Subject: Corded, tracked robotic pool cleaner

Hello,

We supply pool equipment to small hotels, clubs and owners of large private pools. We need a corded, tracked robotic cleaner that steers itself over the floor and climbs the walls. The pools measure up to 20 by 10 m and 3 m deep, with chlorinated water up to 30 °C. It should cover the floor within a two-hour cycle and cross drain covers that stand 10 mm high. We expect to sell 5,000 a year.

It must move 20 m³ of water an hour, hold back dirt over 200 micron and carry 3 litres of it. The owner empties it without tools.

Our poolside supply stays as it is: 26 V, 200 W, 7.7 A at most, with switch and timer. So does its floating cable: 18 m long, 11 mm thick, two 2.5 mm² cores, and a 21 mm plug with an M16 x 1 nut. The robot should run on the 24 V that reaches it, sealed to IP68. A dealer must be able to change the cable without opening anything sealed.

One person lifts the robot out while it is still full of water. Allow 250 N at the grip, and 140 N of water and dirt on whatever closes the dirt chamber. It should weigh no more than 14 kg dry and stand in a shelf bay of 550 mm in every direction. With the outlet cover off, a child's finger (5.6 mm probe) must not reach the pump's moving parts from outside.

We mould plastics and assemble by hand, and buy in the rest. We can't pay for separate left-hand and right-hand moulds of the same piece, and assembly should stay under 45 minutes. The factory cost should be about €280, without cable and supply.

Please send us a design we can tool up for.

Regards,
Purchasing

---

## Two hours and 7.7 A

A 355 mm brush at 12.6 m/min sweeps 4.5 m²/min, so 200 m² takes 45 minutes in one pass. The rest of the cycle is for overlap, turns and walls.

The cable loses 0.0172 × 36 / 2.5 × 7.6 = 1.9 V, which leaves 24 V. The other load cases are 250 N at the grip, 140 N on the dirt lid, 30 kPa of water at 3 m, and a stalled track.

I estimate 12.5 kg at a footprint of 459 by 492 mm. If mass grows with footprint, a robot that fills the 550 mm bay weighs 12.5 × 550² / (459 × 492) = 16.7 kg. The smaller footprint stays.

## What turns, what rolls, what pumps

| Choice | Loses | Wins |
|---|---|---|
| Steering | One drive motor saves 0.7 kg, but needs a second mechanism to turn the robot | A gear motor for each track |
| Floor contact | On its tracks it makes 7.5 m/min: 75 minutes a pass | On its rollers: 45 minutes |
| Rollers | Full-width ones tie both tracks to one speed | Two halves on each axle |
| Pump | A centrifugal wheel suits more head and less flow | A propeller |
| Motor box lid | Plastic traps the pump motor's heat | Cast aluminium |

Running on the rollers gives up the constant scrubbing that tracks of another speed would cause.

## Half rollers that follow their own track

Each track has 100 teeth. A 16-tooth drive pulley at 45 rpm turns the 18-tooth end pulleys at 40 rpm, and a 100 mm foam ring then covers π × 0.1 × 40 = 12.6 m/min.

The half rollers turn on fixed 12 mm stainless axles. A stay of the hull holds each axle's middle, and the side frames hold its ends. Acetal hubs run wet on the axle with 0.3 mm of play, which saves sealed bearings.

Road wheels keep the track's lugs 4 mm off a flat floor, so the tracks carry the robot only over edges. The upper guide wheels sit on pins with 2 mm of throw, which set 70 N of tension.

## From gear motor to floor

I estimate a need of 2 N m at each drive pulley, still to be measured.

| Link | At rated 2.7 N m | At the 3.5 N m limit |
|---|---|---|
| Gear motor, rated 2.7 N m, through 18 : 38 teeth | 1.28 N m before losses | 1.66 N m |
| Force on the gearbox shaft, which bears 120 N | 101 N | 131 N |
| Track pull at 26.7 mm, on 3 kN of cord | 101 N | 131 N |
| Push at the floor, × 30 / 50 | 61 N | 79 N |

The drivers limit each motor to 1.03 A, which sets the 3.5 N m.

One bent 3 mm steel bracket carries the gear motor and the output shaft's inner bush, so its holes set the 42 mm between gear centres. The drive pulley runs in two bushes of its own. The output shaft floats in its hub and passes only torque, so track tension doesn't load the shaft seals.

## Twenty cubic metres an hour, upward

With 6 kPa allowed for the bag and passages, the specific speed is 2,900 × √0.00556 / 0.61^0.75 = 313, which is propeller territory. The propeller is 88 mm across in a 92 mm duct. It takes an estimated 0.30 N m of the motor's 0.33.

Water enters two floor slots, passes a 180 micron felt bag and leaves at the top. The jet pushes the robot down with 5.56 kg/s × 0.836 m/s = 4.6 N. A guard with 4.8 mm gaps is moulded into the duct, under the removable grille.

The duct ends 14 mm above the box lid, which would let a finger in once the filter lid is off. So 44 ribs of the hull hang round its lower edge, with 303 / 44 − 2.2 = 4.7 mm between their tips. They narrow the way in from about 4,200 to 2,900 mm², and the water there speeds up from 1.3 to 1.9 m/s.

## Three motors in one dry box

One box needs three shaft exits and one socket; three housings would add seals and leads. Each shaft passes two lip seals rated for 1 bar, against 0.3 bar at 3 m.

The pump motor takes 24 × 5 = 120 W and gives 91 W, so 29 W must leave through its flange. Across 4 mm of plastic and 4,160 mm² of flange face, that needs 29 × 0.004 / (0.3 × 0.00416) = 93 K. Hence the aluminium lid. It is gravity die-cast, because 5,000 a year doesn't justify a pressure die.

A 3 mm O-ring lies in a 2.3 mm groove, squeezed by 23%.

## Half a kilogram in the water

By estimate the motor unit weighs 1.0 kg under water and the other pieces 1.6 kg. Trim floats lift 1.1 kg, the handle's floats 0.8 kg and trapped air 0.2 kg. That leaves 0.5 kg to sink it.

The handle's floats sit high, so they swing the handle upward on a wall once its two knobs are slack.

## Lifting and emptying

Each handle pivot takes 125 N on an 8 mm pin: 125 / (8 × 4.3) = 3.6 MPa in the arm. The bottom lid hangs on two sprung tabs with 70 N each, and a thumb opens them by the 5 mm that stand out below the lid. Rubber valves drain the chamber, and mesh over the lid's drain holes keeps the dirt in.

## Pieces and processes

| Pieces | Material | Process |
|---|---|---|
| Hull, roller tubes, bottom lid, flap strips | ABS | injection moulded |
| Shell, grille, side covers, knobs, handle caps, panels and grip cover | ASA, for sunlight | injection moulded |
| Skirt halves, joiners | PP | injection moulded |
| Motor box, side frames, tension pins, handle brackets, propeller, cable clamp | PP-GF30, stiff and not swollen by water | injection moulded; box seats bored |
| Handle frame | PA6-GF30 | injection moulded, drilled |
| Pulleys and their flanges, wheels, roller caps, lock tabs | acetal | injection moulded |
| Tracks; brushes | TPU on polyester cord; TPE | moulded |
| Floats; foam rings | foam | expanded in a mould; sawn from tube |
| Box lid | aluminium A356 | gravity die-cast, milled, e-coated, powder-coated |
| Motor brackets; pinions | galvanised steel; sintered steel | stamped and bent; pressed |
| Axles, output shafts, pivot pins; bag supports | stainless 316 | turned; bent wire |
| Bag; screens; inlet flaps; valves | felt; mesh; EPDM; EPDM | die-cut; valves moulded |
| Control board | FR4 | etched in four layers |

At this volume moulds pay for themselves. They ask for draft, mostly 0.7 to 1 degree, and for walls of about 3 mm. Side frames, covers, half rollers and handle pieces fit the other side when turned half round, so one mould serves both.

The main bought parts are three brushed motors, bearings, seals, bushes, socket, inserts and screws.

## Current and leads

The pump is held under 5.5 A, so the total is 5.5 + 2 × 1.03 + 0.035 = 7.6 A. One board under the lid holds the fuse, drivers, controller and inertial sensor. Each gear motor has one six-way lead, and the leads let the lid rise 70 mm so that fingers reach the plugs.

The cable plugs into a socket in the box wall, and a split clamp on the hull takes its pull. The plug passes the hull's 22.6 mm hole.

## Building it, and opening it again

1. Press the bearings into the box. Press each output shaft through with a sleeve behind the bearing's inner ring, so that the balls carry nothing. Then fit seals and outer pin.
2. Fit the gear motors. Fit seals, pump motor, board and propeller to the lid, plug in the leads, close the box and leak-test it. Screw the unit under the deck.
3. Fit drive pulleys, axles, half rollers, tracks and side frames; set the tension; plug in and clamp the cable.
4. Fit covers, the shell with its skirt, floats, grille, handle, and last the filter lid.

For a new cable, the filter lid, the right side cover and the clamp come off, and the plug's nut is turned from inside the hull. The box stays shut.

## Check against the brief

| Target | Verdict |
|---|---|
| 550 mm bay | Met: 459 wide, 494 long over the brush fins, 483 high, or 485 with the handle upright |
| 14 kg | Met by estimate: 12.5 kg |
| Floor in two hours | 45 minutes a pass; real coverage to be tested, once the steering software exists; it isn't in the model yet |
| Wall climbing | Not met by the jet alone, to be tested, and the main risk: 4.6 N of jet against 4.9 N of weight needs more grip than the jet alone gives, and what suction at the floor slots adds is unknown. After a weighing in water, the trim floats must grow until 0.25 kg is left; a fixed addition could float the robot, as a tenth of the estimated 2.6 kg of sinking parts is 0.26 kg. Then 2.5 N of weight needs a friction of 2.5 / 4.6 = 0.54, at the cost of some grip on the floor |
| 10 mm drain covers | The lock tabs end 12 mm above the floor and clear a cover between the tracks by 12 − 10 = 2 mm, less about 0.8 mm that the foam gives; at 8 mm they would catch it. That leaves the thumb less to push. The crossing is to be tested |
| 20 m³/h | To be tested |
| 200 micron, 3 litres | Met: 180 micron, and about 4 litres in the bag's two raised ends (2 × 62 × 329 × 100 mm) |
| 7.7 A, 24 V | 7.6 A at the nominal current limits; with 0.1 A to spare, their tolerance is to be tested, and the pump's limit lowered towards its working 5 A if the sum can pass 7.7 A. The supply gives 26 × 7.6 = 198 W of its 200 W |
| IP68 at 3 m, 30 °C | To be tested; the gear motors' cans reach an estimated 72 °C in a 30 °C pool, to be checked against their maker's limit. Life in chlorinated water isn't shown: acetal, TPU and seals need a soak test before release |
| 250 N and 140 N | To be tested; 3.6 MPa is only the pressure at the pin, so the bending of handle and lid and the hold of inserts and tab screws must be worked out first |
| 5.6 mm finger | Met from outside: 4.8 mm gaps. With the filter lid off, the ribs under the duct leave 4.7 mm gaps, where 14 mm would be open to fingers; the poolside supply must still be cut off from the mains first. The flow the ribs cost is to be tested |
| Emptying, cable change | Cable change met; emptying needs no tools, but whether 5 mm of tab is enough for a thumb is to be tested |
| No handed moulds | Met: the left piece is the right one turned half round |
| 45 minutes | About 40 by estimate; to be timed |
| €280 | Not costed, which must be done before moulds are ordered; brushed motors, wet plain hubs, the gravity die and shared moulds serve it |

One more weak spot: at the current limit the gearbox shaft carries 131 N against its 120 N. That stays open: before release the current limit must come down to 3.5 × 120 / 131 = 3.2 N m at the drive pulley, still above the estimated need of 2 N m, or the gearbox needs a stronger shaft.

Next steps; the model that follows doesn't have the extra foam yet:

1. Try the finger probe on the ribs, the flow past them, a drain cover and a thumb on the tabs. These tests hold up release.
2. Weigh the robot in water, find room for the extra foam and drive it up a wet tiled wall. This holds up release too.

design.py (build123d, millimetres) builds the pieces and their assembly, and ends with product, the parts list, where each made piece names the folder of its shop programs. Its other words: bodies: what moves as one, the first standing still; joins: how the copies of a body hold; joints: a tree, each at 0 in the pose drawn; stops: copies that meet at the end of a range; couples: gears, screws, belts and cables; rolls: how it runs on the floor; cables: drawn only; order: each copy with the way it comes from, and how far; show: about six seconds of the product at work; along: threaded on before the wire is fixed; limbs: a latch, tab or flap that bends as part of its piece; yearly: how many are made in a year; spec: the ratings, loads, sizes and flows of such a product; drives: what moves each axis. Part 1 of 3:

FILE: design.py
"""Corded, tracked robotic pool cleaner. x runs across it, the front is at -y, the floor at z = 0."""
import functools
import math

from build123d import *


# The rear and the left side repeat the front and the right side
WALL = 3
DRAFT = 1
PIN_DRAFT = 0.7
SLIP = 0.3  # play between mouldings
GRIP = 0.06  # interference of a pressed moulding, on the diameter
SEAM = 0.3
SIDES = (Plane.YZ, Plane.YZ.rotated((0, 0, 180)))  # right and left, z outward

# Screws: thread, head diameter, head height, pilot hole, clearance hole
ST42, ST35, ST29 = (4.2, 8, 3.5, 3.4, 4.6), (3.5, 6.6, 2.9, 2.8, 4), (2.9, 5.5, 2.4, 2.3, 3.2)
M3, M4, M5 = (3, 5.6, 2.4, 2.5, 3.2), (4, 8, 3.1, 3.3, 4.5), (5, 9.5, 3.7, 4.2, 5.5)
PILOT, CLEAR = 3, 4
INSERT_D, INSERT_L = 6.4, 8  # hole for an M5 heat-set insert
BOSS_D, SMALL_BOSS_D = 9, 7.5

# Rollers
AXLE_Y, AXLE_Z, AXLE_D, AXLE_END, AXLE_BEVEL, AXLE_PLAY = 196, 50, 12, 217.5, 1, 0.7
FOAM_D, FOAM_BORE, FOAM_X, FOAM_W = 100, 80, 103, 60
BED_D, BED_KEY_D, BED_DISCS, DISC_ROOT, DISC_RIM = 82, 84, 5, 2.8, 2  # the foam ring is stretched over discs, and the fins stand 1 mm into it as keys
TUBE_X, TUBE_L, TUBE_D, TUBE_WALL = 5, 173, 54, 2.5
TUBE_KEYS, KEY_W, KEY_H, NOTCH = 4, 3.6, 1.2, 8
CAP_D, CAP_T, CAP_SEAT, SEAT_L, SEAT_BEVEL = 78, 2.5, 44.5, 15, 0.5  # the seat reaches to the web that carries the cap's hub
FINS, FIN_D, FIN_ROOT, FIN_TIP, BRUSH_GRIP = 12, 101.6, 2.4, 1.4, 1.2  # 4 inch: the fins reach 0.8 past the foam, which gives as much again, and bend on the floor
TAB_W, TAB_T, TAB_SLANT, TAB_PITCH, TAB_ROW, TAB_TIP = 13, 1.9, 38, 15.5, 6, 50
FIN_SLIT = (49, 37, 2)  # place along the brush, radius of its root, width
ROLLER_HUB = (AXLE_D + SLIP, 18, 12)  # bore, outside, length: the acetal hubs run wet on the axle
FLOOD_HOLES = (8, 15.5, 7)  # count, radius, diameter: water in and air out at both ends of each half roller
STAY_X, STAY_BLOCK, STAY_ARCH, STAY_T, STAY_TOP = 16, 18, 6, 3.4, 66  # the hull's arm that holds the middle of each axle

# Tracks
TRACK_X, TRACK_W, BELT_T = 182.5, 24, 3
LUG_H, LUG_ROOT, LUG_TIP, LUG_W = 3.5, 6, 4, 22
TOOTH_R, GROOVE_R = 2.5, 2.9
TRACK_BITE = 0.2  # the tensioned track presses so far on its wheels
TRACK_CORD = (21, 0.6)  # width and thickness of the layer of cord on the pitch line
END_TEETH, END_PITCH_R, DRIVE_TEETH = 18, 30, 16
DRIVE_PITCH_R = END_PITCH_R * DRIVE_TEETH / END_TEETH
DRIVE_Z = 110
FLANGE_D, FLANGE_T, PULLEY_W, PULLEY_SEAT, FLANGE_DISH, FLANGE_STEP = 66, 3.5, 26, 48, 9, (2.5, 1.2)
GUIDE_D, GUIDE_X, GUIDE_W, GUIDE_FLANGE = 48, 180, 29, (58, 2.3)
GUIDE_AT, ROAD_AT = (61, 100), (104, 37)  # the lugs clear a flat floor by 4 mm: the robot runs on its rollers, and on its tracks only over an edge or a drain cover
GUIDE_POSTS, ROAD_POSTS = ([(y, z), (-y, z)] for y, z in (GUIDE_AT, ROAD_AT))
WHEEL_POSTS = GUIDE_POSTS + ROAD_POSTS
# Each guide wheel runs on an eccentric pin in a twelve-point seat. It stands as the track is put on; turned four or five points further, it sets the track's 70 N of tension
TENSION_THROW, TENSION_SET, TENSION_AF, TENSION_HEAD = 2, 30, 19, 2.5
PLAIN_POSTS = [(40, 45), (-40, 45)]
POST_D, PLAIN_D, POST_FOOT, POST_PILOT = 14, 12, 179.5, (9, 3.5)
POST_SHOULDER, TENSION_NECK = GUIDE_X + GUIDE_W + 0.5, POST_D + 2 * TENSION_THROW + 0.2
HUB_D, HUB_X, HUB_END, DRIVE_FLANGE_X = 20, 146, 220, 179.3
PULLEY_BUSH = (20, 23, 11.5, 30, 1.5)  # bore, outside, length, flange and its thickness
HULL_BUSH_X, FRAME_BUSH_X = 177.5, 210

# Side frames and covers
FRAME_X, FRAME_RIB, FRAME_END_R, SOCKET_X = 212.5, 6, 19, 204
FRAME_HUMP = [(120, 69), (72, 113), (0, 128)]
COVER_X, COVER_LIP, HOOD_X, COVER_WALL = 225, 213, 183, 2.8
COVER_END_R, COVER_ROUND, HOOD_ROUND = 28, 4, 10
HOOD = [(209, 45, 13), (209, 91, 15), (122, 91, 25), (80, 137, 35), (0, 149, 150)]  # y, z, corner radius
HOOD_OPEN_Z, TRACK_ROOM = 80, 37
WELL_D, WELL_FLOOR = 11, 218

# Hull
HULL_W, HULL_L, HULL_Z, HULL_R, HULL_ROUND = 342, 288, 20, 14, 6
DECK_Z, DECK_R = 225, 260
DUCT_D, DUCT_Z = 92, (214, 241)
GUARD_GAP, GUARD_BAR, GUARD_H, GUARD_SLOTS, GUARD_SPOKES = 4.8, 1.5, 4, 6, 6  # fixed guard over the propeller: a child's finger (5.6 mm) stays out with the grille off
FINGER_RIBS = (44, 52, 8, 2.8)  # count, radius, length and thickness at the root: 4.7 mm between their tips keeps fingers out with the filter lid off
DECK_VENT_X, VENT_D = 100, 3  # air leaves at the crowns of deck, shell and skirt as the robot sinks
BOX_MOUNTS, BOX_MOUNT_Z, BOX_DOWEL = [(x, y) for x in (81, -81) for y in (61, -61)], 197, 7
SHELL_MOUNTS, SHELL_MOUNT_Z = [(x, y) for x in (110, -110) for y in (98, -98)], 185
CABLE_D, CABLE_Y, CABLE_Z = 11, 24, 151
CLAMP_X, CLAMP_HOLE, CLAMP_EARS, CLAMP_EAR, CLAMP_SCREWS, CLAMP_SEAT, CLAMP_BITE = 174, 22.6, 20, 4, 10.2, 5, 0.6  # cable clamp
SIDE_DRAINS, SIDE_DRAIN_D, SIDE_DRAIN_HOLES = [(38, 76), (-38, 76)], 46, (6, 14, 10)  # on the clean side of the bag

# Shell: the poles of its profile (y, z), and what the nose and the crown lose at each x
SHELL_PROFILE = [(173, 166), (170, 183), (165, 197), (154, 208), (122, 240), (66, 243)]
SHELL_ROWS = [(38, 0.4, 0), (95, 3, 0.2), (132, 7, 0.5), (152, 10.5, 0.8), (162, 12.5, 1)]
SHELL_X, SHELL_ROUND, SHELL_Z = 172, 10.5, 166
SHELL_ARCH_Z, SHELL_ARCH_R = 222, 250
FINGER_NOTCH = (76, 171)
PAD_D, PAD_Z, SHELL_VENT_X = 124, 237, 70
SKIRT_MOUNTS, BOSS_STEP = [(x, -149) for x in (35, -35, 105, -105)], 19

# Skirt: inner edge x, y, z, outer rim x, y, z and the height of its crown, from the side round to the middle of the front
SKIRT_ROWS = [(174.5, 0, 178, 224, 0, 165, 185), (174.5, -45, 176, 224, -50, 162, 186), (174.5, -90, 173, 224, -102, 152, 184), (174.5, -126, 173, 224, -145, 148, 180),
              (173.5, -147, 175, 218, -178, 148, 179), (169, -158, 176, 202, -199, 148, 179), (160, -163, 176, 180, -211, 149, 179), (142, -166.5, 176, 152, -217, 150, 179),
              (110, -170.5, 175, 114, -220, 150, 178), (75, -173, 175, 76, -221, 150, 177), (45, -174.2, 172, 45, -222, 150, 175), (15, -174.6, 169, 15, -222, 150, 173)]
SKIRT_RIM, SKIRT_FOOT, SKIRT_VENT = 8, 162.5, (196, -45)
JOINER_X, JOINER_Y, JOINER_Z = 198, 9, 172

# Outlet grille
GRILLE_D, GRILLE_H, GRILLE_BORE, KNURLS, KNURL_H, SPOKES, GRILLE_DISH, RING_R = 118, 19, 100, 84, 14, 18, 9, 41
SPIGOT_D, BAYONET_D, BAYONET_LUGS, BAYONET_TURN, BAYONET_PLAY = 104, 112, (5.5, -5.5), -40, 0.2
DETENT_Y, DETENT_H, BAYONET_STOP = 56.9, 0.7, (54.6, 9.2)  # the swirl of the outflow turns the grille against its stops

# Handle, from its pivot: seam x, z, slope of the section, depth of the frame, depth of the cap, half width
PIVOT_Z, HANDLE_LEAN, HANDLE_FOLD = 240, 7.5, 96.5
HANDLE_ROWS = [(182, -22, 0, 2, 4.5, 10.5), (183.5, -11, 0, 3, 8.5, 13), (186, 3, 0, 6, 12, 15), (193, 18, 0, 10, 14.5, 15.5), (199, 38, 0, 11, 18, 16.5),
               (202, 64, 0, 11, 21, 18), (203, 100, 3, 16, 23, 21), (203.5, 138, 14, 24, 25, 24.5), (205, 166, 30, 34, 27.5, 28), (206, 185, 39, 45, 28.5, 31),
               (204, 201, 46, 54, 29, 34), (193, 208, 53, 52, 32, 37), (171, 210, 64, 43, 35, 38.5), (140, 210, 80, 35, 35, 38), (111, 205, 90, 27, 34.5, 34.5),
               (85, 199, 90, 19, 30, 29.5), (57, 197, 90, 15, 19.5, 24), (24, 198, 90, 14, 15.5, 20.5)]
FRAME_FULL, CAP_FULL = 1, 0.3  # how square the sections are
CAP_PULL = 47  # the cap leaves its mould at this angle above x
CAP_END, GRIP_Z, GRIP_H, GRIP_SEAM_X = ((85, 199), (60, 218)), 198, 17, 46
PANEL_TOP, PANEL_FOOT, PANEL_SUNK, PANEL_PROUD = (204, 21), (37, 8), 1.2, 0.8  # z and radius
ARM_SCREWS, ARM_SEAT_X, ARM_JOINT_X = (71, 154), 196, 203
GRIP_SCREW_X, GRIP_SEAT_Z, SINK_D, SUNK_HEAD, HANDLE_BOSS_D = 30, 190, 7.5, 7, 11
ARM_RIBS, TOP_RIB, RIB_T, RIB_PLAY = [(45, 206), (128, 210)], (100, 209), 2.6, 0.12  # place and tip of the ribs that locate the caps
CLEAT_X, CLEAT_Z, CLEAT = 97, 184, (30, 34, 8)
LOBE_X, LOBE_T, LOBE_R, WAVE_WASHER = 178.5, 4.3, 13, (8.4, 16, 0.5)
TAIL_R, TAIL_T, TAIL_SPREAD = 38.8, 3, 25  # the knobs clamp the handle's tails at any lean up to 25 degrees
PIVOT_BORE = 3.5
PIVOT_D, PIVOT_HEAD, CLIP_GROOVE, CLIP_T = 8, (13, 2), 6, 0.7  # groove for DIN 6799 6
BRACKET_X, BRACKET_T, BRACKET_SCREW, KNOB_Z = 174, 4, (42, 208), 198
PIN_GROOVE_AT, PIN_L, PIN_BEVEL = LOBE_X + LOBE_T - BRACKET_X - 0.05, 12, 0.5
KNOB_X, KNOB_D, KNOB_L, KNOB_RIBS, KNOB_SEAT = LOBE_X + TAIL_T, 22, 27, 8, 13
# Under water the sealed motor unit weighs 1 kg and the other pieces 1.6 kg; the handle's floats lift 0.8 kg, the trim floats 1.1 kg and the air left in pockets 0.2 kg: it sinks with 0.5 kg
FLOAT_L, FLOAT_Y, FLOAT_Z, PENNY = 312, (72, 133), 166, (4.3, 24, 1.2)  # trim floats and their washers

# Motor box
BOX_W, BOX_L, BOX_R, BOX_FLOOR, BOX_RIM, BOX_WALL = 234, 100, 9, 51, 175, 4  # inside, at the rim
BOX_FLANGE, CORD, CORD_GROOVE, GROOVE_WALL = 16, 3, (4, 2.3), 2.2
LID_SCREWS = [(s * x, s * y) for x, y in [(-108, 61), (-54, 61), (0, 61), (54, 61), (108, 61), (128, -28)] for s in (1, -1)]
TOWER_D, TOWER_Z, MOTOR_FACE_D = 92, 196, 90
SPIGOT_PLAY, SPIGOT_LAND, LID_STOCK, LID_HOLE, DOWEL_HOLE = 0.25, 3, 1, 4.8, 7.4
SEAL_WASHER = (4.3, 9, 0.8)  # nylon: it keeps the screw's head off the lid's coat
SHAFT_D, SHAFT_X, SHAFT_PINS, CROSS_PIN, PIN_SINK = 8, (85, 160), (96, 152), (4, 20), 4.8
PULLEY_PIN_L, WHEEL_EARS = 16, (26.5, 11)  # the outer pin lies within the pulley's hub, the inner one within the wheel's ears
SHAFT_BEVEL, LEAD_IN = 0.8, 20  # the seals' lips ride up a cone of 20 degrees, DIN 3760
BEARING_D, BEARING_W, BEARING_X, SEAL_X = 22, 7, 119, 127  # 608 bearing and 8 x 22 x 7 seals
SEAT_X = SEAL_X + 2 * BEARING_W + 0.5
MODULE, PINION_TEETH, WHEEL_TEETH, BACKLASH = 1.5, 18, 38, 0.25
PINION_X, PINION_W, PINION_PLAY, WHEEL_X, WHEEL_W, WHEEL_STRAIGHT, WHEEL_WEB, WHEEL_HUB_X = 96.5, 14, 0.06, 97.5, 12, 8, 3.5, 93.5
CENTRES, MOTOR_SWING = MODULE * (PINION_TEETH + WHEEL_TEETH) / 2, 35
MOTOR_Y, MOTOR_Z = -CENTRES * math.sin(math.radians(MOTOR_SWING)), DRIVE_Z - CENTRES * math.cos(math.radians(MOTOR_SWING))
MOTOR_X, MOTOR_D, GEARBOX_L, CAN_D, CAN_L, ENCODER_L = 89, 42, 50, 41.8, 67, 14
MOTOR_BOSS, MOTOR_PCD, MOTOR_DEEP, MOTOR_SHAFT_L, SHAFT_FLAT, FLAT_L = 25, 32, 8, 22, 3, 16
SHEET_T, FOOT_Z, FOOT_Y, FOOT_L, FOOT_CORNER, FOOT_SCREWS = 3, 64, (5, 43), 22, 3, [(76, 14), (76, 34)]
BRACKET_EDGE, RUNNER_X, RUNNER_Y = 55, 66, -39  # the bracket's lower edge slides in on a runner, and stands on it under the pinion
BRACKET_SHAPE = [(43, 82, 8), (10, 122, 8), (-10, 122, 8), (-46, 92, 8), (-46, BRACKET_EDGE, 4), (1, BRACKET_EDGE, 3), (1, 72, 1.5), (5, 72, 1.5)]
SHAFT_BUSH, PLUG_OFF = (8, 10, 5.5, 15, 1), CAN_D / 5
PUMP_D, PUMP_L, PUMP_FLANGE, PUMP_PCD, PUMP_SHAFT_L = 70, 97, 6, 81, 35
PUMP_END = (6, 2.2)  # the shaft's end and its flat pass the seals' lips without touching
PUMP_SEAT, PUMP_RECESS, COAT_ROOM = (200.5, 215), 1.7, 0.06  # for its two seals, and for its spigot
PUMP_TAP, BOARD_TAP = (8, 10), (5.5, 7)  # depths of thread and of hole
PROPELLER_Z, PROPELLER_D, PROPELLER_HUB, BLADES, BLADE_PITCH = 217, 88, (14, 16), 3, 38
BLADE_ROWS = [(r, chord, min(5, chord * BLADE_PITCH / (2 * math.pi * r)), thick) for r, chord, thick in ((4.5, 4.8, 3), (16, 9, 2.8), (30, 11, 2.3), (45, 12, 2))]  # radius, half chord, half rise, thickness
BLADE_CAMBER = Vector(0, 0, 0.5)
BOARD_X, BOARD_SIZE, BOARD_HOLES, BOARD_Z, BOARD_T = -78, (70, 88), (58, 76), 167, 1.6
SOCKETS = {"J1": (8, -37), "J2": (8, 37), "J3": (29, 14), "J4": (29, -14)}  # on the board
SUPPLY_Z, SUPPLY_D, SUPPLY_AF, SUPPLY_THREAD, SUPPLY_BARREL = 152, 20, 25, 12, (16, 17)  # the supply socket: M20 x 1.5 in the wall, M16 x 1 for the plug
PLUG_D, PLUG_L, PLUG_TAIL = 21, 42, 62

# Bottom lid and filter
LID_Z, LID_RIM, CLOTH = 17, 34, 1
BAG_INSET, BAG_R, BAG_HEM, BAG_BEND = 5.5, 17.5, 24, 10
ELASTIC_D, RIM_GROOVE, RIM_STEP, BEAD_Z = 4, 10.3, 23, 29.5  # with the lid in the hull, elastic and felt (5 mm) can't pass between bead and wall (3.5 mm)
INLET, INLET_AT, INLET_TOP = (180, 21), (45, -108), 36
FLAP_T, FLAP_SCREWS, FLAP_HINGE, FLAP_ROOT, FLAP_CORNER = 1.5, (-70, 0, 70), 20, 7, 5
DRAIN_AT, DRAIN_D, DRAIN_HOLES, STUD_D = (-98, -100), 66, (8, 20, 12), 6
SCREEN = (12, 60, 0.3)  # hole, outside, thickness
BAG_TOP, BAG_SADDLE = 142, (148, 42)
WIRE_D, HOOP_X, HOOP_Y, HOOP_BEND, HOOP_TOE = 3, 150, 102, 20, 0.2  # its legs are sprung inward against their sockets
TAB_SCREWS, LOCK_X, LOCK_W, LOCK_T, LOCK_BARB, LOCK_ROOT = [(9, 58), (-9, 58)], 174.5, 30, 3, 3, 54


def slope(degrees):
    return math.tan(math.radians(degrees))


def polar(r, degrees):
    return Vector(r * math.cos(math.radians(degrees)), r * math.sin(math.radians(degrees)))


def half_section(*points):
    """The section (r, z) of a round piece."""
    return Face(Wire.make_polygon([(r, 0, z) for r, z in points]))


def outline(points, plane=Plane.XY):
    """A polygon; a third number rounds that corner."""
    face = Face(Wire.make_polygon([p[:2] for p in points]))
    if face.normal_at().Z < 0:
        face = Face(Wire.make_polygon([p[:2] for p in points[::-1]]))
    for x, y, *radius in points:
        if radius:
            face = face.fillet_2d(radius[0], [min(face.vertices(), key=lambda v: math.hypot(v.X - x, v.Y - y))])
    return plane * face


def rounded(width, length, radius, z=0):
    return outline([(a * width / 2, b * length / 2, radius) for a, b in ((1, 1), (-1, 1), (-1, -1), (1, -1))], Plane.XY.offset(z))


def peg(d, start, end, draft=PIN_DRAFT):
    """A boss or core pin along z: d across at start, and narrower by its draft at end."""
    plane, length = Plane((0, 0, start), (1, 0, 0), (0, 0, 1 if end > start else -1)), abs(end - start)
    return Solid.make_cone(d / 2, d / 2 - length * slope(draft), length, plane) if draft else Solid.make_cylinder(d / 2, length, plane)


def rib(length, thickness, start, end, draft=PIN_DRAFT):
    """A drafted block along z, its root at start."""
    less = 2 * abs(end - start) * slope(draft)
    ends = [(length, thickness, start), (length - less, thickness - less, end)]
    return Solid.make_loft([Wire.make_polygon([(a * x / 2, b * y / 2, z) for a, b in ((1, 1), (-1, 1), (-1, -1), (1, -1))]) for x, y, z in ends], True)


def skin(sections, first=0, last=None):
    """A smooth loft through sections, from the first to the last named. A section is a chain of Bezier curves, each a list of poles; a straight line closes it."""
    sections = [curves if curves[-1][-1] == curves[0][0] else [*curves, [curves[-1][-1], curves[0][0]]] for curves in sections]
    last, faces = len(sections) - 1 if last is None else last, []
    for strip in zip(*sections):
        rows = [[a * 2 - b for a, b in zip(*strip[:2])], *strip, [b * 2 - a for a, b in zip(*strip[-2:])]]
        for k in range(first, last):
            poles = []
            for a, b, c, d in zip(*rows[k:k + 4]):
                before, here, after = (b - a).length, (c - b).length, (d - c).length
                poles.append([b, b + (c - a) * (here / (before + here) / 3), c - (d - b) * (here / (here + after) / 3), c])
            faces.append(Face.make_bezier_surface(poles))
    ends = [Face(Wire([Edge.make_bezier(*poles) for poles in sections[k]])) for k in (first, last)]
    return Solid(Shell(faces + ends))


def gear_outline(teeth):
    """Involute spur teeth at 20 degrees, the first one on +x."""
    pitch = MODULE * teeth / 2
    base, root, tip = pitch * math.cos(math.radians(20)), pitch - 1.25 * MODULE, pitch + MODULE
    involute = lambda r: math.tan(a := math.acos(min(base / r, 1))) - a
    half = lambda r: math.degrees((math.pi * MODULE - BACKLASH) / 4 / pitch + involute(pitch) - involute(r))
    low, edges = max(base, root + 0.4), []
    for at in (360 * k / teeth for k in range(teeth)):
        flank = lambda side: [polar(r, at + side * half(r)) for r in (low, pitch, tip)]
        before, after, foot = flank(-1), flank(1), half(low) + 30 / teeth * 0.5
        edges += [Edge.make_line(polar(root, at - foot), before[0]), Edge.make_three_point_arc(*before), Edge.make_line(before[2], after[2]),
                  Edge.make_three_point_arc(*after[::-1]), Edge.make_line(after[0], polar(root, at + foot)),
                  Edge.make_line(polar(root, at + foot), polar(root, at + 360 / teeth - foot))]
    return Face(Wire(edges))


# ---------------------------------------------------------------- hull, shell, skirt and grille

def hull_x(z):
    """The outer face of the hull's side at height z."""
    return HULL_W / 2 - (z - HULL_Z) * slope(DRAFT)


def hull_plan(z, inset=0):
    inset += (z - HULL_Z) * slope(DRAFT)
    return rounded(HULL_W - 2 * inset, HULL_L - 2 * inset, HULL_R - inset, z)


@functools.cache
def hull_body(inset=0):
    """The hull's skin, or the room inside it."""
    with BuildPart() as body:
        extrude(hull_plan(HULL_Z - inset, inset), DECK_Z, taper=DRAFT)
        with Locations((0, 0, DECK_Z - DECK_R)):
            Cylinder(DECK_R - inset, 2 * HULL_W, rotation=(0, 90, 0), mode=Mode.INTERSECT)
        fillet(body.faces().sort_by(Axis.Z)[-1].edges(), HULL_ROUND - inset)
    return body.part


def holed(holes, start, end):
    """The core pins for a ring of holes: count, radius, diameter."""
    count, ring, hole = holes
    return [Pos(polar(ring, 360 * k / count)) * peg(hole, start, end) for k in range(count)]


def on_wall(y, z):
    """On the outer face of the hull's right side, z outward."""
    return SIDES[0].location * Pos(y, z, hull_x(z)) * Rot(-DRAFT, 0, 0)


def stay_foot():
    """The lower edge (y, z) of the rear axle's stay."""
    return [(HULL_L / 2, HULL_Z), (AXLE_Y - STAY_BLOCK / 2, AXLE_Z - STAY_BLOCK / 2)]


def axle_stay():
    """Its bore is an arch between two cradles, which the halves of the mould form by turns."""
    low, high, bore, inner = AXLE_Z - STAY_BLOCK / 2, AXLE_Z + STAY_BLOCK / 2, ROLLER_HUB[0], HULL_L / 2 - WALL
    flare = STAY_BLOCK / 2 * slope(3)
    with BuildPart() as stay:
        extrude(outline([(inner, HULL_Z), *stay_foot(), (AXLE_Y, low), (AXLE_Y, high - 1), (inner, STAY_TOP)], Plane.YZ), STAY_T, both=True)
        add(rib(STAY_T, 3 * AXLE_Y, HULL_Z, STAY_TOP), mode=Mode.INTERSECT)
        with Locations((0, AXLE_Y)):
            add(rib(2 * STAY_X, STAY_BLOCK, low, high))
            add(rib(2 * (STAY_ARCH + flare), bore + 2 * flare, low, AXLE_Z, 3), mode=Mode.SUBTRACT)
        with Locations((STAY_X + STAY_ARCH, AXLE_Y), (-STAY_X - STAY_ARCH, AXLE_Y)):
            add(rib(2 * (STAY_X + flare), bore + 2 * flare, high, AXLE_Z, 3), mode=Mode.SUBTRACT)
        add(SIDES[0] * Pos(AXLE_Y, AXLE_Z) * peg(bore, STAY_X, -STAY_X, 0), mode=Mode.SUBTRACT)
    return stay.part


def guard_slots():
    """The ring slots through the top of the pump duct."""
    top, under, flare = DUCT_Z[1], DUCT_Z[1] - GUARD_H, GUARD_H * slope(DRAFT)
    with BuildPart() as slots:
        for r in (DUCT_D / 2 - k * (GUARD_GAP + GUARD_BAR) for k in range(GUARD_SLOTS)):
            revolve(half_section((r, under), (r + flare, top), (r - GUARD_GAP - flare, top), (r - GUARD_GAP, under)), Axis.Z)
        with PolarLocations(DUCT_D / 4 + 1, GUARD_SPOKES):
            add(rib(DUCT_D / 2, 2.4, under, top, DRAFT), mode=Mode.SUBTRACT)
    return slots.part


def finger_ribs():
    """They hang from the deck round the duct's lower edge, and end 1 mm above the box lid."""
    count, r, length, thick = FINGER_RIBS
    return [Rot(0, 0, 360 * k / count) * Pos(r, 0) * rib(length, thick, DECK_Z, TOWER_Z + BOX_WALL + 1) for k in range(count)]


def make_hull():
    low, high, r = *DUCT_Z, DUCT_D / 2
    wells = [(Pos(p), z) for places, z in ((BOX_MOUNTS, BOX_MOUNT_Z), (SHELL_MOUNTS, SHELL_MOUNT_Z)) for p in places]
    bracket = [BRACKET_SCREW, (-BRACKET_SCREW[0], BRACKET_SCREW[1]), (0, KNOB_Z)]
    bosses = [*[(p, POST_D + 2, POST_FOOT, INSERT_D) for p in GUIDE_POSTS], *[(p, POST_D, POST_FOOT, INSERT_D) for p in PLAIN_POSTS], *[(p, 13, BRACKET_X, INSERT_D) for p in bracket],  # place, diameter, face, bore
              *[(p, SMALL_BOSS_D, LOCK_X, ST29[PILOT]) for p in TAB_SCREWS], ((0, DRIVE_Z), PULLEY_BUSH[1] + 2 * WALL + 1, HULL_BUSH_X, PULLEY_BUSH[1])]
    bosses = [(side * Pos(p), p[1], *sizes) for side in SIDES for p, *sizes in bosses]
    bosses += [(SIDES[0] * Pos(CABLE_Y + way * CLAMP_EARS, CABLE_Z), CABLE_Z, SMALL_BOSS_D, CLAMP_X, ST35[PILOT]) for way in (1, -1)]
    with BuildPart() as hull:
        add(hull_body())
        add([peg(DUCT_D + 2 * WALL + 0.6, low, high), *[half * axle_stay() for half in HALVES]])
        add(hull_body(WALL) - [peg(DUCT_D + 2 * WALL + 1.4, DECK_Z, low), *[at * peg(16, DECK_Z, z) for at, z in wells], *finger_ribs()], mode=Mode.SUBTRACT)
        extrude(hull_plan(HULL_Z, WALL - 0.8), 2, (0, 0, 1), taper=30, mode=Mode.SUBTRACT)  # lead-in for the bottom lid
        revolve(half_section((0, low), (r + 1.6, low), (r + 0.25, low + 4), (r, high - GUARD_H), (0, high - GUARD_H)), Axis.Z, mode=Mode.SUBTRACT)  # pump duct
        add([guard_slots(), *[Pos(x, 0) * peg(VENT_D, DECK_Z + 1, DECK_Z - WALL - 1, 0) for x in (DECK_VENT_X, -DECK_VENT_X)]], mode=Mode.SUBTRACT)
        add([*[at * peg(10.8, DECK_Z + 1, z + WALL) for at, z in wells], *[Pos(p) * peg(ST42[CLEAR], SHELL_MOUNT_Z, SHELL_MOUNT_Z + WALL, 0) for p in SHELL_MOUNTS]], mode=Mode.SUBTRACT)  # wells in the deck
        with Locations(*BOX_MOUNTS):  # posts for the motor unit, each with a dowel that enters its lid
            lid = BOX_RIM + BOX_WALL
            add([peg(BOSS_D + 1, BOX_MOUNT_Z, lid), peg(BOX_DOWEL, lid, lid - 2, 5)])
            add(peg(ST42[PILOT], lid - 2, BOX_MOUNT_Z - 1), mode=Mode.SUBTRACT)
        posts = [side * Pos(p) for side in SIDES for p in ROAD_POSTS]
        add([*[at * peg(d, hull_x(z) - 1, face) for at, z, d, face, bore in bosses], *[at * (peg(POST_D + 2.5, HULL_W / 2 - 1, POST_FOOT) + peg(POST_D, POST_FOOT, FRAME_X)) for at in posts]])
        bores = [at * peg(bore, face, hull_x(z) - WALL - 0.5, 0) for at, z, d, face, bore in bosses]
        bores += [at * (peg(INSERT_D, FRAME_X, FRAME_X - INSERT_L, 0) + peg(INSERT_D, FRAME_X - INSERT_L, HULL_W / 2 - WALL - 1)) for at in posts]
        pilots = [side * Pos(p) * peg(POST_PILOT[0] + 0.2, POST_FOOT, POST_FOOT - POST_PILOT[1], 0) for side in SIDES for p in GUIDE_POSTS + PLAIN_POSTS]
        outside, inside = HULL_W / 2, hull_x(CABLE_Z) - WALL - 1
        drains = [side * Pos(p) * pin for side in SIDES for p in SIDE_DRAINS for pin in [peg(STUD_D, outside, inside, 0), *holed(SIDE_DRAIN_HOLES, outside, inside)]]
        add([*bores, *pilots, *drains, SIDES[0] * Pos(CABLE_Y, CABLE_Z) * peg(CLAMP_HOLE, outside, inside, 0)], mode=Mode.SUBTRACT)
    return hull.part


def make_cable_clamp():
    """One of two like halves; z = 0 is their joint, and y runs out along the cable from the hull's bosses. Its ribs squeeze the cable, its disc shuts the plug's hole, and its mouth is belled."""
    bore, disc, wall, bell = CABLE_D / 2, CLAMP_HOLE / 2 - 0.2, hull_x(CABLE_Z) - CLAMP_X, 2 * CLAMP_EAR
    sleeve, rim = bore + 2.7, bore + 4
    ribs = [(bore - bite, y + along) for y in (-4, -1, 2) for bite, along in ((0, -1), (CLAMP_BITE, -0.4), (CLAMP_BITE, 0.4), (0, 1))]
    with BuildPart() as clamp:
        revolve(outline([(0, wall - WALL), (bore + 1.2, wall - WALL), (disc, wall - WALL + 0.3), (disc, wall - 0.1), (sleeve, wall), (sleeve, CLAMP_EAR), (rim, bell - 1), (rim, bell), (0, bell)]), Axis.Y, -180)
        add([Pos(0, CLAMP_EAR / 2) * rib(2 * CLAMP_EARS + 10, CLAMP_EAR, 0, CLAMP_SEAT), Pos(CLAMP_SCREWS, 0) * peg(8, 0, CLAMP_SEAT), Pos(-CLAMP_SCREWS, 0) * peg(8, 0, rim)])
        revolve(outline([(0, wall - WALL), (bore, wall - WALL), *ribs, (bore, CLAMP_EAR), (bore + 0.4, CLAMP_EAR + 1.7), (bore + 1.2, bell - 1), (bore + 2.5, bell), (0, bell)]), Axis.Y, mode=Mode.SUBTRACT)
        add([Pos(CLAMP_SCREWS, 0) * peg(ST35[CLEAR], 0, rim, 0), Pos(-CLAMP_SCREWS, 0) * peg(ST35[PILOT], 0, rim, 0)], mode=Mode.SUBTRACT)
        with Locations((CLAMP_EARS, 0), (-CLAMP_EARS, 0)):
            Cylinder(ST35[CLEAR] / 2, 2 * bell, rotation=(90, 0, 0), mode=Mode.SUBTRACT)
    return clamp.part


def shell_section(x, nose, crown, inset, foot):
    length, top = SHELL_PROFILE[0][0], SHELL_PROFILE[-1][1]
    half = [Vector(x, y * (length - nose) / length, z - crown * (z - SHELL_Z) / (top - SHELL_Z)) for y, z in SHELL_PROFILE]
    poles = [half[0] + (0, 0, foot - SHELL_Z), *half[1:]]
    poles += [Vector(x, -p.Y, p.Z) for p in poles[::-1]]
    inward = [Vector(0, a.Z - b.Z, b.Y - a.Y).normalized() for a, b in zip(poles, poles[1:])]
    poles = [p + (m + n) * (inset / (1 + m.dot(n))) for p, m, n in zip(poles, inward[:1] + inward, inward + inward[-1:])]
    return [poles[:4], poles[3:9], poles[8:]]


@functools.cache
def shell_body(inset=0):
    """The shell's skin, or the room inside it; it runs on below the shell's edge."""
    rows = [(x, nose, crown, inset) for x, nose, crown in SHELL_ROWS]
    x, nose, crown = SHELL_ROWS[-1]
    for turn in (28, 56, 84):  # the top rolls over into the side
        roll = polar(SHELL_ROUND - inset, turn)
        rows.append((x + roll.Y, nose + 0.3 * roll.Y, crown + 0.08 * roll.Y, SHELL_ROUND - roll.X))
    rows = [(-r[0], *r[1:]) for r in rows[::-1]] + rows
    side = SHELL_X - inset
    with BuildPart() as body:
        add(skin([shell_section(*r, SHELL_Z - 2 - inset) for r in rows]))
        extrude(outline([(side, SHELL_Z - 10), (side - 1.4, PAD_Z + 5), (1.4 - side, PAD_Z + 5), (-side, SHELL_Z - 10)], Plane.XZ), HULL_L, both=True, mode=Mode.INTERSECT)
    return body.part


def shell_opening():
    """What the shell leaves open: all below its edge, the side arches and the finger notches."""
    width, top = FINGER_NOTCH
    with BuildPart() as opening:
        with Locations((0, 0, SHELL_Z)):
            Box(2 * HULL_W, 2 * HULL_L, 100, align=(Align.CENTER, Align.CENTER, Align.MAX))
        with BuildSketch(Plane.YZ):
            with Locations((0, SHELL_ARCH_Z - SHELL_ARCH_R)):
                Circle(SHELL_ARCH_R)
            with Locations((0, SHELL_Z - 1)):
                Trapezoid(2 * 152, 100, 80, align=(Align.CENTER, Align.MIN), mode=Mode.INTERSECT)
        extrude(amount=HULL_W, both=True)
        notch = [(width / 2 + 8, SHELL_Z - 1), (width / 2 - 8, top), (8 - width / 2, top), (-width / 2 - 8, SHELL_Z - 1)]
        for way in (1, -1):
            extrude(outline(notch, Plane.XZ.offset(way * 162)), way * 100)
    return opening.part


def make_shell():
    skirt = SKIRT_MOUNTS + [(-x, -y) for x, y in SKIRT_MOUNTS]
    boss = lambda foot, d, screw: peg(d, foot, PAD_Z, -PIN_DRAFT) - [peg(screw[CLEAR] + 0.3, foot, foot + BOSS_STEP), peg(screw[PILOT], foot + BOSS_STEP, PAD_Z)]
    bosses = [*[Pos(p) * boss(SHELL_MOUNT_Z + WALL, BOSS_D - 0.5, ST42) for p in SHELL_MOUNTS], *[Pos(p) * boss(SHELL_Z, SMALL_BOSS_D - 0.5, ST35) for p in skirt]]
    with BuildPart() as shell:
        add(shell_body())
        add(peg(PAD_D, PAD_Z, PAD_Z + 5, -65), mode=Mode.SUBTRACT)  # dish for the grille
        room = shell_body(WALL) + shell_opening()
        add(room - [peg(PAD_D + 1.4, PAD_Z - WALL, PAD_Z + 2, -65), *bosses], mode=Mode.SUBTRACT)
        with BuildSketch(Plane.XY.offset(PAD_Z)):  # bayonet hole
            Circle(SPIGOT_D / 2 + SLIP)
            Rectangle(BAYONET_D + 1, 2 * (BAYONET_LUGS[0] + WALL), rotation=BAYONET_TURN)
        extrude(amount=WALL + 1, both=True, mode=Mode.SUBTRACT)
        with PolarLocations(0, 2):
            add(Pos(BAYONET_STOP) * peg(4, PAD_Z - WALL, PAD_Z - 2 * WALL - 0.5))
            add(Pos(0, DETENT_Y) * peg(2.9, PAD_Z, PAD_Z - DETENT_H - 0.2, 45), mode=Mode.SUBTRACT)
            add(Pos(SHELL_VENT_X, 0) * peg(VENT_D, PAD_Z + 6, PAD_Z - 2 * WALL, 0), mode=Mode.SUBTRACT)
    return shell.part


def skirt_rows():
    rows = [(xi, yi - SEAM, zi, xo, yo - SEAM, *rest) for xi, yi, zi, xo, yo, *rest in SKIRT_ROWS]
    return rows + [(-xi, yi, zi, -xo, *rest) for xi, yi, zi, xo, *rest in rows[::-1]]


def skirt_point(row, out, z):
    """So far out from the skirt's inner edge; a negative number counts back from its rim."""
    inner, outer = Vector(*row[:2], z), Vector(*row[3:5], z)
    return (inner if out >= 0 else outer) + (outer - inner).normalized() * out


def skirt_brim(row, inset):
    """The poles of the skirt's top line, or of a line under it: up to the crown, and down to the rim."""
    high, rim, crown, width = row[2], row[5] + SKIRT_RIM, row[6] - inset, math.dist(row[:2], row[3:5])
    poles = [(0.5 + inset, high - 2.5 - inset / 2), (1 + inset, high + 1 - inset), (0.25 * width + 0.2 * inset, crown), (0.55 * width, crown),
             (0.82 * width - 0.5 * inset, crown), (-2 - inset, 0.55 * crown + 0.45 * rim), (-1 - inset, rim)]
    return [skirt_point(row, *p) for p in poles]


def skirt_section(row):
    top, under = skirt_brim(row, 0), skirt_brim(row, WALL)[::-1]
    rim = [top[-1], skirt_point(row, -0.4, row[5] + SKIRT_RIM - 0.4), skirt_point(row, -0.1, row[5]), skirt_point(row, -0.6 - WALL, row[5]), under[0]]
    foot = [under[-1], skirt_point(row, WALL + 0.1, SKIRT_FOOT), skirt_point(row, 0, SKIRT_FOOT)]
    return [top[:4], top[3:], *zip(rim, rim[1:]), under[:4], under[3:], *zip(foot, foot[1:])]


def skirt_floor(z):
    """The area inside the front of the skirt's inner wall."""
    return Face(Wire.make_polygon([skirt_point(row, WALL / 2 + 0.3, z) for row in skirt_rows()[2:-2]]))


def make_skirt():
    joints = [Pos(x, -JOINER_Y) for x in (JOINER_X, -JOINER_X)]
    with BuildPart() as skirt:
        add(skin([skirt_section(row) for row in skirt_rows()]))
        holes = [Pos(*p, SHELL_Z) * Face(Wire.make_circle(ST35[CLEAR] / 2)) for p in SKIRT_MOUNTS]
        extrude(skirt_floor(SHELL_Z) - [hull_plan(SHELL_Z, -1), *holes], WALL, (0, 0, -1))  # flange under the shell's edge
        add([at * (peg(SMALL_BOSS_D, JOINER_Z + 11, JOINER_Z) - peg(ST35[PILOT], JOINER_Z, JOINER_Z + 9)) for at in joints])
        add([Pos(way * SKIRT_VENT[0], SKIRT_VENT[1]) * peg(VENT_D, JOINER_Z + 20, JOINER_Z, 0) for way in (1, -1)], mode=Mode.SUBTRACT)
    return skirt.part


def make_skirt_joiner():
    with BuildPart() as joiner:
        extrude(rounded(12, 2 * JOINER_Y + 12, 4), 2, taper=DRAFT)
        with Locations((0, JOINER_Y), (0, -JOINER_Y)):
            Hole(ST35[CLEAR] / 2)
    return joiner.part


def make_grille():
    r, bore, spigot, under, hub = GRILLE_D / 2, GRILLE_BORE / 2, SPIGOT_D / 2, -2 * WALL - 0.5, GRILLE_H - GRILLE_DISH
    with BuildPart() as grille:
        revolve(half_section((bore, under), (spigot - 0.15, under), (spigot, 0), (spigot + 0.7, 14.5), (r - 5, 14.5), (r - 3.7, 12), (r - 3.4, 0), (r - 0.8, 0), (r - 1.1, KNURL_H),
                             (r - 2.2, KNURL_H), (r - 2.5, 16.8), (r - 3.5, 18.4), (r - 5, GRILLE_H), (bore + 2, GRILLE_H), (bore, GRILLE_H - 2), (bore - 0.3, hub - 0.7)), Axis.Z)
        with Locations(*[(x, y) for x in (spigot + 1.5, -spigot - 1.5) for y in BAYONET_LUGS]):  # bayonet lugs, each under a rib
            add([rib(BAYONET_D - SPIGOT_D - 3, WALL - 0.1, -WALL - BAYONET_PLAY, under), rib(7, WALL + 0.4, 15, 0)])
        with Locations((0, DETENT_Y), (0, -DETENT_Y)):  # detents
            add(peg(2.4, 0, -DETENT_H, 45))
        revolve(half_section((RING_R - 1.1, hub - 1.8), (RING_R + 1.1, hub - 1.6), (RING_R + 0.9, hub + 3.4), (RING_R - 0.9, hub + 3.4)), Axis.Z)  # ring that ties the spokes
        revolve(half_section((0, hub + 0.5), (11, hub + 0.5), (11.2, hub - 4.2), (8.6, hub - 4.2), (8.4, hub - 2), (0, hub - 2)), Axis.Z)
        with BuildSketch(Plane.XZ, mode=Mode.PRIVATE) as spoke:  # dished spokes
            with BuildLine():
                top = ThreePointArc((10, hub), (30, hub + 2), (bore + 1, GRILLE_H - 2.5))
                Polyline(top @ 1, (bore + 1, hub - 1), (10, hub - 4), top @ 0)
            make_face()
        spoke = extrude(spoke.sketch, 2, both=True, mode=Mode.PRIVATE) & rib(GRILLE_D, 2.2, 0, GRILLE_H, DRAFT)
        with PolarLocations(0, SPOKES):
            add(spoke)
        with PolarLocations(r - 1.2, KNURLS):
            add(peg(2.4, 0, KNURL_H - 0.5, DRAFT))
    return grille.part


def make_trim_float():
    (near, far), low = FLOAT_Y, FLOAT_Z
    with BuildPart() as block:
        extrude(Pos(0, (near + far) / 2) * rounded(FLOAT_L, far - near, 8, low), DECK_Z - low, taper=2 * DRAFT)
        with Locations((0, 0, DECK_Z - DECK_R)):
            Cylinder(DECK_R - WALL, HULL_W, rotation=(0, 90, 0), mode=Mode.INTERSECT)
        with Locations(*[p for p in SHELL_MOUNTS if p[1] > 0]):
            add([peg(17, DECK_Z, SHELL_MOUNT_Z - 1, DRAFT), peg(PENNY[1] + 3, low, SHELL_MOUNT_Z, 2 * DRAFT)], mode=Mode.SUBTRACT)
    return block.part


# ---------------------------------------------------------------- handle

def handle_arch(row, way, inset, past):
    """The poles of half a section of the handle, outward (cap, way 1) or inward (frame, way -1) from the seam."""
    x, z, angle, frame, cap, half = row
    depth, full = (cap, CAP_FULL) if way > 0 else (frame, FRAME_FULL)
    out = Vector(polar(way, angle).X, 0, polar(way, angle).Y)
    half, depth = half - inset, depth - inset + past
    lean = min(0.27 * depth, 0.34 * half) if way > 0 else 0.1 * min(depth, half)
    shape = [(half, 0), (half - lean, 0.8 + 0.2 * full), ((0.8 + 0.5 * full) * half, 1.2 - 0.1 * full)]
    return [Vector(x, y, z) + out * (h * depth - past) for y, h in shape + [(-y, h) for y, h in shape[::-1]]]


def handle_rows():
    """From the right pivot over to the left one."""
    return HANDLE_ROWS + [(-x, z, 180 - a, *rest) for x, z, a, *rest in HANDLE_ROWS[::-1]]


def handle_body(way, first, last, inset=0, rows=None):
    """The skin of the frame or a cap between two rows (a negative one counts from the left pivot), or a surface inset from it; rooms reach past the seam."""
    rows = rows or handle_rows()
    return skin([[handle_arch(row, way, inset, 1 if inset > 0 else -SEAM / 2)] for row in rows], first, last % len(rows))


def beyond_cap_end(shift=0):
    """All on the grip's side of the slanted end of the right cap."""
    low, high = map(Vector, CAP_END)
    low, high = low + (low - high) + (shift, 0), high + (high - low) + (shift, 0)
    return Solid.extrude(outline([tuple(low)[:2], tuple(high)[:2], (0, high.Y), (0, low.Y)], Plane.XZ.offset(-100)), (0, -200, 0))


def panel_prism(grow=0):
    """The panel's outline, run along x; its top rises outward, the way the cap leaves its mould."""
    wires = []
    for x in (200, 242):
        (top, big), (foot, small) = PANEL_TOP, PANEL_FOOT
        top += (x - 221) * slope(CAP_PULL + 2)
        a, b, c, d = (Vector(x, y, z) for y, z in ((big + grow, top), (-big - grow, top), (-small - grow, foot), (small + grow, foot)))
        wires.append(Wire([Edge.make_three_point_arc(a, (x, 0, top + big + grow), b), Edge.make_line(b, c), Edge.make_three_point_arc(c, (x, 0, foot - small - grow), d), Edge.make_line(d, a)]))
    return Solid.make_loft(wires, True)


def handle_screws():
    """Place, top of the boss, seat of the head, and a level outside the frame."""
    return [*[(side * Pos(0, z), ARM_JOINT_X, ARM_SEAT_X, 165) for side in SIDES for z in ARM_SCREWS], *[(Pos(x, 0), GRIP_Z, GRIP_SEAT_Z, 180) for x in (GRIP_SCREW_X, -GRIP_SCREW_X)]]


def cleat_places():
    return [Location((way * CLEAT_X, 0, CLEAT_Z), (0, way * 5, 0)) for way in (1, -1)]


def cleat_pockets():
    length, width, height = CLEAT
    return [at * rib(length - WALL, 0.7 * width, height + 1, WALL + 0.5 - height, 8) for at in cleat_places()]


def handle_tail():
    """The sector under the right pivot that the knob clamps; its inner face is ridged by its draft."""
    corner, relief = polar(TAIL_R, TAIL_SPREAD - 90), TAIL_R * slope(PIN_DRAFT)
    with BuildPart() as tail:
        with BuildSketch(SIDES[0].offset(LOBE_X)):
            with BuildLine():
                arc = ThreePointArc(corner, (0, -TAIL_R), (-corner.X, corner.Y))
                Polyline(arc @ 1, (2 - LOBE_R, 0), (LOBE_R - 2, 0), arc @ 0)
            make_face()
        extrude(amount=TAIL_T)
        extrude(outline([(LOBE_X, 0), (LOBE_X + relief, TAIL_R), (KNOB_X, TAIL_R), (KNOB_X, -TAIL_R), (LOBE_X + relief, -TAIL_R)]), TAIL_R + 1, (0, 0, -1), mode=Mode.INTERSECT)
    return tail.part


def make_handle_frame(drilled=True):
    """The arms are drilled and countersunk after moulding."""
    length, width, height = CLEAT
    cleat = Solid.extrude(Plane.YZ.offset(-length / 2) * Face(Wire([Edge.make_ellipse(width / 2, height)])), (length, 0, 0))
    lobe = half_section((0, LOBE_X), (WAVE_WASHER[1] / 2 - 1, LOBE_X), (LOBE_R, LOBE_X + 0.5), (LOBE_R, LOBE_X + LOBE_T), (0, LOBE_X + LOBE_T))
    with BuildPart() as frame:
        add([handle_body(-1, 2, -3), *[at * cleat for at in cleat_places()]])
        room = handle_body(-1, 1, -2, WALL) + cleat_pockets()
        ribs = [*[side * Pos(0, z) * rib(80, RIB_T, LOBE_X, tip) for side in SIDES for z, tip in ARM_RIBS], *[half * Pos(TOP_RIB[0], 0) * rib(RIB_T, 80, 170, TOP_RIB[1]) for half in HALVES]]
        add(room - [*ribs, *[at * peg(HANDLE_BOSS_D, top, end, -PIN_DRAFT) for at, top, seat, end in handle_screws()]], mode=Mode.SUBTRACT)
        add([slab & handle_body(1, 2, -3, WALL + RIB_PLAY) for slab in ribs])  # the ribs run on into the caps
        add([side * Solid.revolve(lobe, 360, Axis.Z) for side in SIDES])  # pivot lobes
        add([half * handle_tail() for half in HALVES])
        pivots = [side * (peg(PIVOT_D + 0.2, LOBE_X + 6, LOBE_X - 1, 0) + peg(14, LOBE_X + 20, LOBE_X + LOBE_T, 0)) for side in SIDES]
        holes = [at * (peg(ST35[CLEAR], top + 1, seat) + peg(SINK_D, seat, end, -PIN_DRAFT)) for at, top, seat, end in handle_screws()[4:]]
        for at, top, seat, end in handle_screws()[:4]:
            rim, tip = seat - (SINK_D - SUNK_HEAD) / 2, seat + (SUNK_HEAD - ST35[CLEAR]) / 2
            section = half_section((0, end), (SINK_D / 2, end), (SINK_D / 2, rim), (ST35[CLEAR] / 2, tip), (ST35[CLEAR] / 2, top + 1), (0, top + 1))
            holes.append(at * (Solid.revolve(section, 360, Axis.Z) if drilled else peg(ST35[CLEAR] - 0.1, top + 1, end)))
        add(pivots + holes, mode=Mode.SUBTRACT)
    return frame.part


def panel_boss_x(z):
    """Where the panel's boss at that height meets the cap."""
    return 221 + (z - ARM_SCREWS[0]) / 14


def make_handle_cap():
    with BuildPart() as cap:
        add(handle_body(1, 0, 16))
        add(handle_body(1, 0, 17, WALL), mode=Mode.SUBTRACT)
        add(beyond_cap_end(), mode=Mode.SUBTRACT)
        add(panel_prism(SLIP) - handle_body(1, 2, 13, PANEL_SUNK), mode=Mode.SUBTRACT)  # recess for the panel
        with BuildSketch(*[Plane((panel_boss_x(z), 0, z), (0, 1, 0), (1, 0, slope(CAP_PULL))) for z in ARM_SCREWS]):  # windows for its bosses
            RectangleRounded(SMALL_BOSS_D + 1, 10, 3)
        extrude(amount=9, both=True, mode=Mode.SUBTRACT)
    return cap.part

def make_handle_panel():
    bosses = [(SIDES[0] * Pos(0, z), panel_boss_x(z)) for z in ARM_SCREWS]
    with BuildPart() as panel:
        add(handle_body(1, 2, 13, -PANEL_PROUD) & panel_prism())
        add(handle_body(1, 2, 13, PANEL_SUNK) - [at * peg(SMALL_BOSS_D - 0.5, ARM_JOINT_X, 235, -PIN_DRAFT) for at, x in bosses], mode=Mode.SUBTRACT)
        add([at * peg(SMALL_BOSS_D - 0.5, ARM_JOINT_X, x - 1, -PIN_DRAFT) for at, x in bosses])
        add([at * peg(ST35[PILOT], ARM_JOINT_X, x + 1) for at, x in bosses], mode=Mode.SUBTRACT)
    return panel.part


def grip_body(inset=0):
    return handle_body(1, 14, -15, inset, [(x, z, a, frame, min(cap, GRIP_H), half) for x, z, a, frame, cap, half in handle_rows()])


def make_grip_cover():
    bosses = [Pos(x, 0) for x in (GRIP_SCREW_X, -GRIP_SCREW_X)]
    with BuildPart() as cover:
        add(grip_body() & (beyond_cap_end(-SEAM) + Rot(0, 0, 180) * beyond_cap_end(-SEAM)))
        add(grip_body(WALL), mode=Mode.SUBTRACT)
        add([at * (peg(SMALL_BOSS_D, GRIP_Z + GRIP_H - 2.8, GRIP_Z) - peg(ST35[PILOT], GRIP_Z, GRIP_Z + 12)) for at in bosses])
        slabs = [Solid.make_box(1.5, 60, 30, Plane((x - 0.75, -30, GRIP_Z - 2))) for x in (GRIP_SEAM_X, -GRIP_SEAM_X)]
        add([slab - grip_body(0.6) for slab in slabs], mode=Mode.SUBTRACT)  # grooves at the ends of the grip
    return cover.part


def make_handle_float():
    with BuildPart() as block:
        add(skin([[handle_arch(row, 1, WALL + SLIP, 0), handle_arch(row, -1, WALL + SLIP, 0)[::-1]] for row in HANDLE_ROWS], 8, 14))
        split(bisect_by=Plane.XY.offset(ARM_SCREWS[1] + HANDLE_BOSS_D / 2 + 1))  # it ends above the frame's upper boss
    return block.part


def make_handle_bracket():
    """z is outward, the origin on the pivot."""
    y, z, knob = BRACKET_SCREW[0], BRACKET_SCREW[1] - PIVOT_Z, KNOB_Z - PIVOT_Z
    with BuildPart() as bracket:
        shape = [(y + 9, z - 10, 6), (y + 9, z + 8, 6), (15, z + 12, 6), (12.5, 12.5, 11), (-12.5, 12.5, 11), (-15, z + 12, 6), (-y - 9, z + 8, 6), (-y - 9, z - 10, 6), (0, knob - 13, 60)]
        extrude(outline(shape), BRACKET_T, taper=DRAFT)
        add(Pos(0, 5 - TAIL_R) * rib(2 * LOBE_R + 8, 11, BRACKET_T, LOBE_X - BRACKET_X, 60))  # pad under the handle's tail
        add(Pos(0, knob - 8.5) * rib(10, WALL, BRACKET_T, KNOB_X - BRACKET_X - 0.2))  # heel that keeps the knob from tilting
        with Locations((y, z), (-y, z), (0, knob)):
            add(peg(M5[CLEAR] + 0.1, BRACKET_T, 0), mode=Mode.SUBTRACT)
        add(peg(PIVOT_D + 0.25, BRACKET_T, 0), mode=Mode.SUBTRACT)
    return bracket.part


def make_pivot_pin():
    r, (head, high), near, far = PIVOT_D / 2, PIVOT_HEAD, PIN_GROOVE_AT, PIN_GROOVE_AT + CLIP_T + 0.05
    with BuildPart() as pin:
        revolve(half_section((0, -high), (head / 2, -high), (head / 2, 0), (r, 0), (r, near), (CLIP_GROOVE / 2, near), (CLIP_GROOVE / 2, far), (r, far), (r, PIN_L), (0, PIN_L)), Axis.Z)
        ends = pin.edges().filter_by(GeomType.CIRCLE).sort_by(Axis.Z)
        chamfer([ends[0], ends[-1]], PIN_BEVEL)
        Hole(PIVOT_BORE / 2)
    return pin.part


def make_knob():
    r = KNOB_D / 2
    with BuildPart() as knob:
        revolve(half_section((M5[CLEAR] / 2 + 0.2, 0), (r - 1, 0), (r - 1.3, KNOB_L - 2.5), (r - 3.2, KNOB_L), (5.5, KNOB_L), (5.3, KNOB_SEAT + 2.5), (M5[CLEAR] / 2, KNOB_SEAT + 2.5)), Axis.Z)
        with PolarLocations(r - 2.2, KNOB_RIBS):
            add(peg(4.4, 0, KNOB_L - 3, DRAFT))
        revolve(half_section((5.2, 0), (5.4, KNOB_SEAT - WALL), (r - 3.6, KNOB_SEAT - WALL), (r - 3.3, 0)), Axis.Z, mode=Mode.SUBTRACT)
        with BuildSketch(Plane.XY.offset(KNOB_SEAT)):  # pocket for the head of an M5 hexagon screw
            RegularPolygon(4 - GRIP / 2, 6, major_radius=False)
        extrude(amount=5, taper=-PIN_DRAFT, mode=Mode.SUBTRACT)
    return knob.part


# ---------------------------------------------------------------- side covers, frames and tracks: x and y are the robot's y and z, z is its x

def symmetric(half):
    return half + [(-p[0], *p[1:]) for p in half[::-1] if p[0]]


@functools.cache
def cover_body(inset=0):
    """The side cover's skin, or the room inside it."""
    with BuildPart() as hood:
        section = outline(symmetric(HOOD), Plane.XY.offset(HOOD_X - inset))
        section = Face(section.outer_wire().offset_2d(-inset)) if inset else section
        extrude(section, COVER_X - HOOD_X, (0, 0, 1), taper=DRAFT)
        fillet(hood.faces().sort_by(Axis.Z)[-1].edges(), HOOD_ROUND - inset)
    with BuildPart() as body:
        with BuildSketch(Plane.XY.offset(COVER_LIP - inset)):
            with Locations((0, AXLE_Z)):
                SlotCenterToCenter(2 * AXLE_Y, 2 * (COVER_END_R - 0.86 * inset))
        extrude(amount=COVER_X - COVER_LIP, taper=8)
        fillet(body.faces().sort_by(Axis.Z)[-1].edges(), COVER_ROUND - inset)
        add(hood.part)
    return body.part


def track_room():
    """Where the side cover is open for the track."""
    with BuildPart() as room:
        with BuildSketch(Plane.XY.offset(COVER_LIP)):
            Rectangle(3 * AXLE_Y, 2 * HOOD_OPEN_Z)
        extrude(amount=HOOD_X - COVER_LIP - WALL, taper=-2 * DRAFT)
        with BuildSketch(Plane.XY.offset(COVER_LIP)):
            with Locations((0, AXLE_Z)):
                SlotCenterToCenter(2 * AXLE_Y, 2 * TRACK_ROOM)
        extrude(amount=HOOD_X - COVER_LIP - WALL, taper=-2 * DRAFT)
    return room.part


def make_side_cover():
    with BuildPart() as cover:
        add(cover_body())
        add(cover_body(COVER_WALL), mode=Mode.SUBTRACT)
        add(track_room(), mode=Mode.SUBTRACT)
        with Locations(*WHEEL_POSTS):
            add(peg(WELL_D + 4, COVER_X - 1, FRAME_X + WALL, DRAFT))
            add(peg(WELL_D, COVER_X, WELL_FLOOR, DRAFT), mode=Mode.SUBTRACT)
            add(peg(M5[CLEAR], WELL_FLOOR, FRAME_X, 0), mode=Mode.SUBTRACT)
    return cover.part
